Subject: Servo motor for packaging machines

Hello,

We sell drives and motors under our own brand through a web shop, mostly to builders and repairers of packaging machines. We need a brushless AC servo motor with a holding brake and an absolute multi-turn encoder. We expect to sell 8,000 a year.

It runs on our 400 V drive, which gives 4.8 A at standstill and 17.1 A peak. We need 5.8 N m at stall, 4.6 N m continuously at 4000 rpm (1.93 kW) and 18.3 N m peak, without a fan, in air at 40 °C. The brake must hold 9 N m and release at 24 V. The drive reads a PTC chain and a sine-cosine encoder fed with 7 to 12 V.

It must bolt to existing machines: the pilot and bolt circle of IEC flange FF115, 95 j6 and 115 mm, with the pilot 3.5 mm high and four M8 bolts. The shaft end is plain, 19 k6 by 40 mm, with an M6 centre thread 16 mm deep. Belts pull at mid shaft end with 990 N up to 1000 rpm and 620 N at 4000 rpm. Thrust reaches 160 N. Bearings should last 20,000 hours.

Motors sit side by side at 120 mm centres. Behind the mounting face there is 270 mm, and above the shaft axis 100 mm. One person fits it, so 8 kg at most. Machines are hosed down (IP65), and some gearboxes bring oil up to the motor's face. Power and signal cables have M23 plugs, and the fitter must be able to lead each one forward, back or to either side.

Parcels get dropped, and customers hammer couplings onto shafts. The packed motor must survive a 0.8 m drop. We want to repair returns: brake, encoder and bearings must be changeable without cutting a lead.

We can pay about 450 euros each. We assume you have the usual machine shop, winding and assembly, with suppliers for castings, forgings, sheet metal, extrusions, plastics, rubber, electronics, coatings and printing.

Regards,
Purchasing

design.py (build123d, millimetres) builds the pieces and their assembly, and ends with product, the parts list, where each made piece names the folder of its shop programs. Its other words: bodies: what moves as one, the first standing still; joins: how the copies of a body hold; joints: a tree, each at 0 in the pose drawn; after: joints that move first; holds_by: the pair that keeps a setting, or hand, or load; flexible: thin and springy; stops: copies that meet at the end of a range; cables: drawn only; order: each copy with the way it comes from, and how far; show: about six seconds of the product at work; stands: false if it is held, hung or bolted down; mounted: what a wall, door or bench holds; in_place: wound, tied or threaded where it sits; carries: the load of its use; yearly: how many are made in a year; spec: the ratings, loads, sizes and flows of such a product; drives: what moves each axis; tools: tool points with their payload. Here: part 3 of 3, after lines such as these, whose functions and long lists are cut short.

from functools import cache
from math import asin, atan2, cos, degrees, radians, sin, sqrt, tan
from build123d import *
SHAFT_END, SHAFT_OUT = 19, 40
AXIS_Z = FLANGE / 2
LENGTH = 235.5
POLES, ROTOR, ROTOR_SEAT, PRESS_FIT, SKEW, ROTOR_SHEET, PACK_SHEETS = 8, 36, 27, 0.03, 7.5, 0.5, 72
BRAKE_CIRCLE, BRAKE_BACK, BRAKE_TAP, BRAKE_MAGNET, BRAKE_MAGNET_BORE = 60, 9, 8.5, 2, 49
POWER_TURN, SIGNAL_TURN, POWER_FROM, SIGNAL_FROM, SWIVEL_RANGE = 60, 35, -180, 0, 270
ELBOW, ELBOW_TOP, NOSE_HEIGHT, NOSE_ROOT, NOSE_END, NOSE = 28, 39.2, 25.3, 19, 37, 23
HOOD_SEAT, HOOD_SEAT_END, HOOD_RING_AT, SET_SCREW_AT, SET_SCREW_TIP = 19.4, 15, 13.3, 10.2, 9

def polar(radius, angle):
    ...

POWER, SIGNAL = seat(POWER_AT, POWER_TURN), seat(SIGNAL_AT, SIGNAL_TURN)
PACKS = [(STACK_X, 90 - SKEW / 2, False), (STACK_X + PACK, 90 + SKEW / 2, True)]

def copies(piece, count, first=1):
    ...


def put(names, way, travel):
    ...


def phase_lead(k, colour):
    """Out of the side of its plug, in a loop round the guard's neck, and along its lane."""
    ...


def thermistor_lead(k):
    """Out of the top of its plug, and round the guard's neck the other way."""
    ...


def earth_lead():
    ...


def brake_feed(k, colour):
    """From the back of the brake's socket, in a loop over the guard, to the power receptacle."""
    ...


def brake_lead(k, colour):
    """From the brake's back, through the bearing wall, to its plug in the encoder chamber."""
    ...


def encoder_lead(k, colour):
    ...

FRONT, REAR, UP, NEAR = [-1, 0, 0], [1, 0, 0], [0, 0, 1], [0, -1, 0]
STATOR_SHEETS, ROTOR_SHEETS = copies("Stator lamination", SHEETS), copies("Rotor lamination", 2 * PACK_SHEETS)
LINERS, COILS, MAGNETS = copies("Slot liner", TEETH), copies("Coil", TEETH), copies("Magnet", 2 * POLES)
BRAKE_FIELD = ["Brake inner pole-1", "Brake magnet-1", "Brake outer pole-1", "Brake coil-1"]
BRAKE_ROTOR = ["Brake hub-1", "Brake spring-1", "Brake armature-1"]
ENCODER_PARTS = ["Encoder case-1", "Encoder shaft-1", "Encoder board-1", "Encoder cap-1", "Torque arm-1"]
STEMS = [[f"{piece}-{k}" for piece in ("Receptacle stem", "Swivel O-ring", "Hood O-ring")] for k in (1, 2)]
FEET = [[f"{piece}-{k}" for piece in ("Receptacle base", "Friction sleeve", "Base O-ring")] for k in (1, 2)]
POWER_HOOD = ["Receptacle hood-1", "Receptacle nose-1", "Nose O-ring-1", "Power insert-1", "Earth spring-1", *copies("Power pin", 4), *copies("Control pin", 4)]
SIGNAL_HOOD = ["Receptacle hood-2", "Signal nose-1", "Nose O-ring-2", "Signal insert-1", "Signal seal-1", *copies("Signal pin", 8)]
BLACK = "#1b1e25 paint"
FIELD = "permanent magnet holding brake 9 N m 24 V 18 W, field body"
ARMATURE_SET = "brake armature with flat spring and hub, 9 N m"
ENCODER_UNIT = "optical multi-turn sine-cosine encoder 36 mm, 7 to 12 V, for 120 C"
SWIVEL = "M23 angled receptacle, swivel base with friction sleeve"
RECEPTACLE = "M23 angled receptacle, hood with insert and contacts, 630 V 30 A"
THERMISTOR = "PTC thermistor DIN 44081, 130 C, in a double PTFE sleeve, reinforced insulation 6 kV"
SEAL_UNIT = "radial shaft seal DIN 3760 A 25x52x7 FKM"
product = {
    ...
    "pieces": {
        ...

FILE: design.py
        "Slot liner": {"folder": "slot_liner", "material": "PET", "finish": "#e8dfc0 plastic"},
        "End disc": {"folder": "end_disc", "material": "PBT-GF30 V0", "finish": "black plastic"},
        "Coil": {"folder": "coil", "material": "copper", "finish": "copper", "flexible": True},  # enamelled wire, which bends as it is wound and is rigid once potted
        "Lead guard": {"folder": "lead_guard", "material": "PBT-GF30 V0", "finish": "black plastic"},
        "Link board": {"folder": "link_board", "material": "FR4", "finish": "green plastic"},
        "Lead bush": {"folder": "lead_bush", "material": "PBT-GF30 V0", "finish": "black plastic"},
        "Balance ring": {"folder": "balance_ring", "material": "aluminium A380", "finish": "aluminium"},
        "Rating plate": {"folder": "rating_plate", "material": "PET", "finish": "#d5dce4 plastic"},
        "Heat label": {"folder": "heat_label", "material": "PET", "finish": "#e8c820 plastic"},
        "Test label": {"folder": "test_label", "material": "PET", "finish": "#dde4e4 plastic"},
        "Shock label": {"folder": "shock_label", "material": "PET", "finish": "#f2e6e6 plastic"},
        "Earth label": {"folder": "earth_label", "material": "PET", "finish": "white plastic"},
        "Magnet": {"bought": "NdFeB N48SH crowned arc magnet 44 x 36 x 36, nickel plated", "material": "neodymium", "finish": "nickel", "grams": 14.7},
        "Bandage": {"bought": "resin-bonded glass tape 0.3 mm", "material": "glass fibre", "finish": "#cfc9a4 plastic", "grams": 6},
        "Potting": {"bought": "heat-conducting epoxy potting resin, class F", "material": "epoxy resin", "finish": "#3a3530 plastic", "grams": 230},
        "Thermistor": {"bought": THERMISTOR, "material": "ceramic", "finish": "blue plastic", "grams": 0.2},
        "Thermistor sleeve": {"bought": THERMISTOR, "material": "PTFE", "finish": "white plastic", "grams": 0.15},
        "Phase socket": {"bought": "keyed board socket, 3 ways, 5 mm pitch, 630 V 20 A", "material": "PA6-GF30 V0", "finish": "white plastic", "grams": 2},
        "Phase plug": {"bought": "keyed plug with side entry, 3 ways, 5 mm pitch, 630 V 20 A", "material": "PA6-GF30 V0", "finish": "white plastic", "grams": 2},
        "Thermistor socket": {"bought": "keyed board socket, 2 ways, 2.5 mm pitch, 3 A", "material": "PA6-GF30 V0", "finish": "white plastic", "grams": 0.3},
        "Brake socket": {"bought": "keyed crimp socket with flange, 2 ways, 2.5 mm pitch, 3 A", "material": "PA6-GF30 V0", "finish": "white plastic", "grams": 0.8},
        "Small plug": {"bought": "keyed crimp plug, 2 ways, 2.5 mm pitch, 3 A", "material": "PA6-GF30 V0", "finish": "white plastic", "grams": 0.3},
        # Both bearings have FKM seals and are greased for life with polyurea grease for 150 C; their balls and seals are drawn as part of the rings
        "Front bearing inner": {"bought": "BEARING 6205"},
        "Front bearing outer": {"bought": "BEARING 6205"},
        "Rear bearing inner": {"bought": "BEARING 6203"},
        "Rear bearing outer": {"bought": "BEARING 6203"},
        "Wave spring": {"bought": "wave spring washer for a 52 mm bearing, free height 4", "material": "spring steel", "finish": "blackened steel", "flexible": True},
        "Bore circlip": {"bought": "circlip DIN 472 52x2", "material": "spring steel", "finish": "blackened steel", "flexible": True},
        "Hub circlip": {"bought": "circlip DIN 471 22x1.2", "material": "spring steel", "finish": "blackened steel", "flexible": True},
        "Bearing circlip": {"bought": "circlip DIN 471 17x1", "material": "spring steel", "finish": "blackened steel", "flexible": True},
        "Hub shim": {"bought": "shim ring DIN 988 22x30x0.5", "material": "steel", "finish": "steel"},
        "Bearing shim": {"bought": "shim ring DIN 988 28x40x0.5", "material": "steel", "finish": "steel"},
        "Key": {"bought": "parallel key DIN 6885 A 6x6x14", "material": "steel C45", "finish": "steel"},
        "Shaft seal": {"bought": SEAL_UNIT, "material": "rubber FKM", "finish": "#62302a rubber", "grams": 17},
        "Garter spring": {"bought": SEAL_UNIT, "material": "stainless steel 304", "finish": "stainless steel", "grams": 1},
        "Flange O-ring": {"bought": "ORING 89x1.5", "material": "rubber FKM"},
        "Rear O-ring": {"bought": "ORING 85x1.5", "material": "rubber FKM"},
        "Brake inner pole": {"bought": FIELD, "material": "steel", "finish": "zinc steel", "grams": 290,
                             "threads": [{"male": False, "d": 4, "pitch": 0.7, "from": [*polar(BRAKE_CIRCLE / 2, 45 + 90 * k), 0], "to": [*polar(BRAKE_CIRCLE / 2, 45 + 90 * k), -BRAKE_TAP]} for k in range(4)]},
        "Brake magnet": {"bought": FIELD, "material": "neodymium", "finish": "nickel", "grams": 28},
        "Brake outer pole": {"bought": FIELD, "material": "steel", "finish": "zinc steel", "grams": 139},
        "Brake coil": {"bought": FIELD, "material": "copper", "finish": "copper", "grams": 68},
        "Brake hub": {"bought": ARMATURE_SET, "material": "steel", "finish": "steel", "grams": 92},
        "Brake spring": {"bought": ARMATURE_SET, "material": "spring steel", "finish": "blackened steel", "grams": 6},
        "Brake armature": {"bought": ARMATURE_SET, "material": "steel", "finish": "dark grey steel", "grams": 63},
        "Encoder case": {"bought": ENCODER_UNIT, "material": "aluminium", "finish": "aluminium", "grams": 35},
        "Encoder shaft": {"bought": ENCODER_UNIT, "material": "stainless steel 303", "finish": "stainless steel", "grams": 20},
        "Encoder board": {"bought": ENCODER_UNIT, "material": "FR4", "finish": "green plastic", "grams": 6},
        "Encoder cap": {"bought": ENCODER_UNIT, "material": "PBT-GF30", "finish": "blue plastic", "grams": 4},
        "Torque arm": {"bought": ENCODER_UNIT, "material": "stainless spring steel 301", "finish": "stainless steel", "grams": 3},
        "Encoder plug": {"bought": "keyed crimp plug, 8 ways", "material": "PA6-GF30 V0", "finish": "white plastic", "grams": 0.5},
        "Receptacle base": {"bought": SWIVEL, "material": "zinc", "finish": BLACK, "grams": 10},
        "Friction sleeve": {"bought": SWIVEL, "material": "stainless spring steel 301", "finish": "stainless steel", "grams": 1, "flexible": True},
        "Base O-ring": {"bought": SWIVEL, "material": "rubber FKM", "finish": "black rubber", "grams": 0.2},
        "Receptacle stem": {"bought": SWIVEL, "material": "zinc", "finish": BLACK, "grams": 9},
        "Swivel O-ring": {"bought": SWIVEL, "material": "rubber FKM", "finish": "black rubber", "grams": 0.2},
        "Hood O-ring": {"bought": SWIVEL, "material": "rubber FKM", "finish": "black rubber", "grams": 0.2},
        "Receptacle hood": {"bought": RECEPTACLE, "material": "zinc", "finish": BLACK, "grams": 80,
                            "threads": [{"male": False, "d": 3, "pitch": 0.5, "from": [-ELBOW / 2 + 1.5, 0, SET_SCREW_AT], "to": [-HOOD_SEAT / 2, 0, SET_SCREW_AT]}]},
        "Earth spring": {"bought": RECEPTACLE, "material": "phosphor bronze", "finish": "tin", "grams": 0.06},
        "Receptacle nose": {"bought": RECEPTACLE, "material": "zinc", "finish": "nickel", "grams": 17},
        "Signal nose": {"bought": RECEPTACLE, "material": "zinc", "finish": "nickel", "grams": 17},
        "Nose O-ring": {"bought": RECEPTACLE, "material": "rubber FKM", "finish": "black rubber", "grams": 0.2},
        "Power insert": {"bought": RECEPTACLE, "material": "PBT-GF30 V0", "finish": "#dcdcd2 plastic", "grams": 6},
        "Signal insert": {"bought": RECEPTACLE, "material": "PBT-GF30 V0", "finish": "#a9b0b2 plastic", "grams": 6},
        "Signal seal": {"bought": RECEPTACLE, "material": "rubber FKM", "finish": "#6fae62 rubber", "grams": 0.6},
        "Power pin": {"bought": RECEPTACLE, "material": "brass", "finish": "gold", "grams": 0.8},
        "Control pin": {"bought": RECEPTACLE, "material": "brass", "finish": "gold", "grams": 0.28},
        "Signal pin": {"bought": RECEPTACLE, "material": "brass", "finish": "gold", "grams": 0.15},
        # Every screw has a DIN 267-27 locking patch, except the earth lug's, which has a spring washer.
        "Flange screw": {"bought": "ISO4762 M4x30", "finish": "zinc steel"},
        "Tie screw": {"bought": "ISO4762 M4x45", "finish": "zinc steel"},
        "Cover screw": {"bought": "ISO7045 M4x10", "finish": "blackened steel"},
        "Brake screw": {"bought": "ISO4762 M4x12", "finish": "zinc steel"},
        "Base screw": {"bought": "ISO4762 M3x8", "finish": "blackened steel"},
        "Hood screw": {"bought": "ISO4026 M3x3", "finish": "blackened steel"},
        "Small screw": {"bought": "ISO4762 M3x6", "finish": "zinc steel"},
        "Encoder screw": {"bought": "ISO4762 M3x30", "finish": "zinc steel"},
        "Dowel": {"bought": "ISO2338 3x8"},
        "Earth lug": {"bought": "ring terminal M3 for 1.5 mm2", "material": "copper", "finish": "tin", "grams": 0.5},
        "Lug washer": {"bought": "DIN137 M3", "finish": "zinc steel"},
        "Earth stud": {"bought": "ROD M4x18", "finish": "zinc steel"},
        "Earth nut": {"bought": "ISO4032 M4", "finish": "zinc steel"},
        "Earth washer": {"bought": "ISO7089 M4", "finish": "zinc steel"},
        "Spring washer": {"bought": "DIN137 M4", "finish": "zinc steel"},
    },
    "bodies": {
        "frame": ["Housing-1"],
        "rotor": ["Shaft-1", *ROTOR_SHEETS, *MAGNETS, "Bandage-1", *copies("Balance ring", 2), "Front bearing inner-1", "Rear bearing inner-1",
                  "Hub circlip-1", "Bearing circlip-1", "Key-1", *copies("Hub shim", 2), *BRAKE_ROTOR, "Encoder shaft-1", "Encoder screw-1"],
        "power elbow": [*STEMS[0], *POWER_HOOD, "Hood screw-1"],
        "signal elbow": [*STEMS[1], *SIGNAL_HOOD, "Hood screw-2"],
    },

    "joins": [
        # The sheets carry a bonding varnish and are baked into packs.
        *[[a, b, "glue"] for pack in (STATOR_SHEETS, ROTOR_SHEETS) for a, b in zip(pack, pack[1:])],
        *[[sheet, "Housing-1", "press"] for sheet in STATOR_SHEETS],
        *[[sheet, "Shaft-1", "press"] for sheet in (ROTOR_SHEETS[2], ROTOR_SHEETS[PACK_SHEETS], ROTOR_SHEETS[-3])],
        ["End disc-1", STATOR_SHEETS[0], "press"], ["End disc-2", STATOR_SHEETS[-1], "press"],
        *[[tail, "Link board-1", "solder"] for tail in (*COILS, *copies("Thermistor", 3), "Phase socket-1", "Thermistor socket-1")],
        *[[piece, "Potting-1", "glue"] for piece in ("Housing-1", "Link board-1", *copies("End disc", 2), *LINERS, *COILS)],
        # Heat-cured epoxy, and the resin of the bandage
        *[[piece, "Bandage-1", "glue"] for piece in (*MAGNETS, *copies("Balance ring", 2))],
        *[[magnet, ROTOR_SHEETS[PACK_SHEETS // 2 if k < POLES else -PACK_SHEETS // 2], "glue"] for k, magnet in enumerate(MAGNETS)],
        *[[ring, "Shaft-1", "press"] for ring in (*copies("Balance ring", 2), "Front bearing inner-1", "Rear bearing inner-1", "Brake hub-1")],
        ["Shaft seal-1", "Front flange-1", "press"],
        ["Dowel-1", "Housing-1", "press"], ["Dowel-2", "Housing-1", "press"],
        # The plugs are held by their contacts and a friction latch
        ["Encoder plug-1", "Encoder board-1", "press"], ["Phase plug-1", "Phase socket-1", "press"],
        ["Small plug-1", "Thermistor socket-1", "press"], ["Small plug-2", "Brake socket-1", "press"],
        ["Rating plate-1", "Housing-1", "glue"], ["Shock label-1", "Housing-1", "glue"], ["Earth label-1", "Front flange-1", "glue"],
        ["Heat label-1", "Rear housing-1", "glue"], ["Test label-1", "Rear housing-1", "glue"],
    ],
    "joints": [
        {"name": "shaft", "type": "hinge", "on": "frame", "moves": "rotor", "at": [0, 0, AXIS_Z], "axis": [1, 0, 0]},
        # The elbows stand close, so one is turned aside before the other goes through its whole range.
        {"name": "power swivel", "type": "hinge", "on": "frame", "moves": "power elbow", "at": list(POWER.position), "axis": UP,
         "range": [POWER_FROM - POWER_TURN, POWER_FROM + SWIVEL_RANGE - POWER_TURN], "after": {"signal swivel": 90 - SIGNAL_TURN},
         "holds_by": ["Friction sleeve-1", "Receptacle stem-1"]},
        {"name": "signal swivel", "type": "hinge", "on": "frame", "moves": "signal elbow", "at": list(SIGNAL.position), "axis": UP,
         "range": [SIGNAL_FROM - SIGNAL_TURN, SIGNAL_FROM + SWIVEL_RANGE - SIGNAL_TURN], "after": {"power swivel": -POWER_TURN},
         "holds_by": ["Friction sleeve-2", "Receptacle stem-2"]},
    ],
    "stops": [{"joint": f"{name} swivel", "at": start + end - turn, "between": [f"Receptacle stem-{k}", f"Receptacle base-{k}"]}
              for k, name, start, turn in ((1, "power", POWER_FROM, POWER_TURN), (2, "signal", SIGNAL_FROM, SIGNAL_TURN)) for end in (0, SWIVEL_RANGE)],
    # 4 x 48 turns a phase have 2.5 ohms and 12 mH between two phases. With the magnets at 100 C they give 75 V at 1000 rpm,
    # 5.85 N m at 4.8 A and, with the teeth saturating, 18.6 N m at 17.1 A; 4.6 N m at 4000 rpm takes 3.9 A and 330 V.
    # There it loses 81 W in the copper, 42 W in the core, 18 W in the brake and 29 W in magnets, seal and bearings:
    # on a flange plate in air of 40 C, at 2.3 W/K, the housing reaches 114 C and the potted winding 123 C, under the thermistors' 130 C.
    "drives": [{"joint": "shaft", "by": ["Coil-1", "Magnet-1"], "rated": 4.6, "peak": 18.3, "speed": 24000, "brake": True}],
    # The rated radial load is 990 N up to 1000 rpm and falls to 620 N at 4000 rpm; under either alone the front bearing lasts about 24,600 hours, and the wave spring's thrust, still to be chosen, comes on top.
    "tools": [{"on": "Shaft-1", "at": [-SHAFT_OUT / 2, 0, AXIS_Z], "payload_kg": 100}],
    # Supply, all from the servo drive, which has the fuses and the stop input with safe torque off:
    #   phases U V W   400 V, 4.8 A at stall, 17.1 A peak: three 2 mm pins, 1 mm2 leads to a plug on the link board, four coils a phase, star
    #   earth          centre pin, with a spring to the shell and a 1 mm2 lead to the lug in the housing; a second earth on the flange's stud
    #   brake          24 V, 0.75 A from the drive's brake output: two 1 mm pins, leads to the socket in the bearing wall, and the coil's own leads and plug
    #   thermistors    the drive's PTC input: two 1 mm pins, leads to a plug on the link board, three beads in series
    #   encoder        7 to 12 V, 60 mA, sine, cosine, two references and a data pair: eight signal pins, leads to the keyed plug
    # The leads are ETFE, for 600 V and 150 C, and are crimped to a hood before it goes on; their plugs pass the lead bush end first.
    # A pull on the outer cables ends at the receptacles. The loops outside the guard give slack for plugging and for the swivel.
    "cables": [
        *[phase_lead(k, colour) for k, colour in enumerate(("brown", "black", "grey"))],
        earth_lead(),
        *[thermistor_lead(k) for k in range(2)],
        *[run(k, colour) for run in (brake_feed, brake_lead) for k, colour in enumerate(("red", "blue"))],
        *[encoder_lead(k, colour) for k, colour in enumerate(("red", "blue", "white", "brown", "pink", "black", "grey", "purple"))],
    ],
    "order": [
        {"group": "stator pack", "steps": [put(sheet, REAR, 5) for sheet in STATOR_SHEETS]},
        {"group": "board", "steps": [
            {"put": ["Link board-1"]}, *[put([f"Thermistor-{k}", f"Thermistor sleeve-{k}"], FRONT, 10) for k in (1, 2, 3)], put(["Phase socket-1", "Thermistor socket-1"], REAR, 10)]},
        {"group": "stator", "steps": [
            {"put": ["@stator pack"]}, put("End disc-1", FRONT, 10), put(LINERS, REAR, 80), put("End disc-2", REAR, 10),
            *[{"put": [coil], "in_place": "wound"} for coil in COILS], put("@board", REAR, 30)]},
        {"group": "rotor pack", "steps": [put(sheet, REAR, 5) for sheet in ROTOR_SHEETS]},
        {"group": "bearing wall", "steps": [
            {"put": ["Rear housing-1"]}, put(["Rear bearing outer-1", "Rear bearing inner-1"], FRONT, 20), put("Bearing shim-1", FRONT, 10), put(BRAKE_FIELD, FRONT, 15), put(copies("Brake screw", 4), REAR, 60),
            put("Rear O-ring-1", FRONT, 40)]},
        {"group": "rotor", "steps": [
            {"put": ["Shaft-1"]}, put("Balance ring-1", REAR, 170), put("@rotor pack", REAR, 165), put("Balance ring-2", REAR, 90),
            *[put(magnet, [0, *polar(1, PACKS[k // POLES][1] + k * 360 / POLES)], 15) for k, magnet in enumerate(MAGNETS)], {"put": ["Bandage-1"], "in_place": "wound"},
            put("Hub shim-1", REAR, 60), put("Key-1", UP, 15), put(BRAKE_ROTOR, REAR, 60), put("Hub shim-2", REAR, 40), put("Hub circlip-1", REAR, 40),
            put("@bearing wall", REAR, 55), put("Bearing circlip-1", REAR, 40)]},
        {"group": "flange", "steps": [{"put": ["Front flange-1"]}, put("Flange O-ring-1", REAR, 10)]},
        {"group": "wired housing", "steps": [
            # The stator drops into the hot housing, and is potted there.
            {"put": ["Housing-1"]}, put("@stator", FRONT, 125), {"put": ["Potting-1"], "in_place": "poured"}, put("Dowel-1", FRONT, 15), put("Dowel-2", REAR, 15),
            # The power receptacle is wired while the housing is empty and open at the rear; the guard then shuts its leads off.
            put("Lead bush-1", UP, 15), put(FEET[0] + STEMS[0], UP, 20), put(copies("Base screw", 4), UP, 25),
            put(POWER_HOOD, UP, 20), put("Hood screw-1", [*polar(1, POWER_TURN), 0], 10),
            put("Phase plug-1", REAR, 60), put("Small plug-1", REAR, 60), put("Earth lug-1", REAR, 20), put("Lug washer-1", REAR, 20), put("Small screw-3", REAR, 25),
            put("Lead guard-1", REAR, 60), put("Brake socket-1", REAR, 20)]},
        # The rotor lies between mandrels in its centre holes, and the housing slides over it on a carriage. The rear mandrel bears on the shaft's end face
        # as the anvil for the front bearing, so that no force passes the rear bearing's balls. Both stay until the flange is on.
        {"put": ["@rotor"]}, put("@wired housing", FRONT, 235), put(["Front bearing outer-1", "Front bearing inner-1"], FRONT, 75),
        put("@flange", FRONT, 75), put(copies("Flange screw", 8), FRONT, 45), put(copies("Tie screw", 4), REAR, 55),
        # The seal goes on over a mounting sleeve.
        put("Wave spring-1", FRONT, 55), put("Bore circlip-1", FRONT, 55), put(["Shaft seal-1", "Garter spring-1"], FRONT, 55),
        put("Small plug-2", REAR, 45), put(ENCODER_PARTS, REAR, 40), put("Encoder screw-1", REAR, 50), put(copies("Small screw", 2), REAR, 40),
        put("Lead bush-2", UP, 15), put(FEET[1] + STEMS[1], UP, 20), put(copies("Base screw", 4, 5), UP, 25),
        put(SIGNAL_HOOD, UP, 45), put("Hood screw-2", [*polar(1, SIGNAL_TURN), 0], 10),
        {"put": ["Encoder plug-1"], "path": [[0, 0, 10], [20, 0, 0]]},
        {"group": "cover", "steps": [{"put": ["Rear cover-1"]}, put("Rear O-ring-2", FRONT, 10)]}, put("@cover", REAR, 20), put(copies("Cover screw", 4), REAR, 20),
        put("Earth label-1", UP, 10), put("Earth stud-1", UP, 15), put("Earth washer-1", UP, 20), put("Earth nut-1", UP, 20), put("Earth washer-2", UP, 20),
        put("Spring washer-1", UP, 20), put("Earth nut-2", UP, 20),
        put("Shock label-1", UP, 10), put(["Rating plate-1", "Heat label-1", "Test label-1"], NEAR, 10),
    ],
    "show": [
        {"move": {"power swivel": -150}, "seconds": 0.8}, {"move": {"signal swivel": 144}, "seconds": 0.8},
        {"move": {"shaft": 1080}, "seconds": 1.6}, {"move": {"shaft": 720}, "seconds": 0.7}, {"move": {"shaft": 1440}, "seconds": 1},
        {"move": {"signal swivel": 0}, "seconds": 0.7}, {"move": {"power swivel": 0}, "seconds": 0.7},
    ],
    "carries": [{"on": ["Shaft-1"], "newtons": 990}],
    "stands": False,
    "mounted": ["Front flange-1"],
    "spec": {
        "grams": 7000, "size": [LENGTH + SHAFT_OUT, None, 138], "volts": 400, "watts": 1930, "ip": 65,
        "mates": [["Front flange-1", "PCD 115"], ["Shaft-1", "M6"]],
        "loads": [{"on": "Shaft-1", "newtons": 990, "way": [0, 0, -1], "at": [-SHAFT_OUT / 2, 0, AXIS_Z]}, {"on": "Shaft-1", "newtons": 160, "way": [1, 0, 0], "at": [-SHAFT_OUT, 0, AXIS_Z]},
                  {"joint": "shaft", "newton_metres": 18.3}],
    },
}
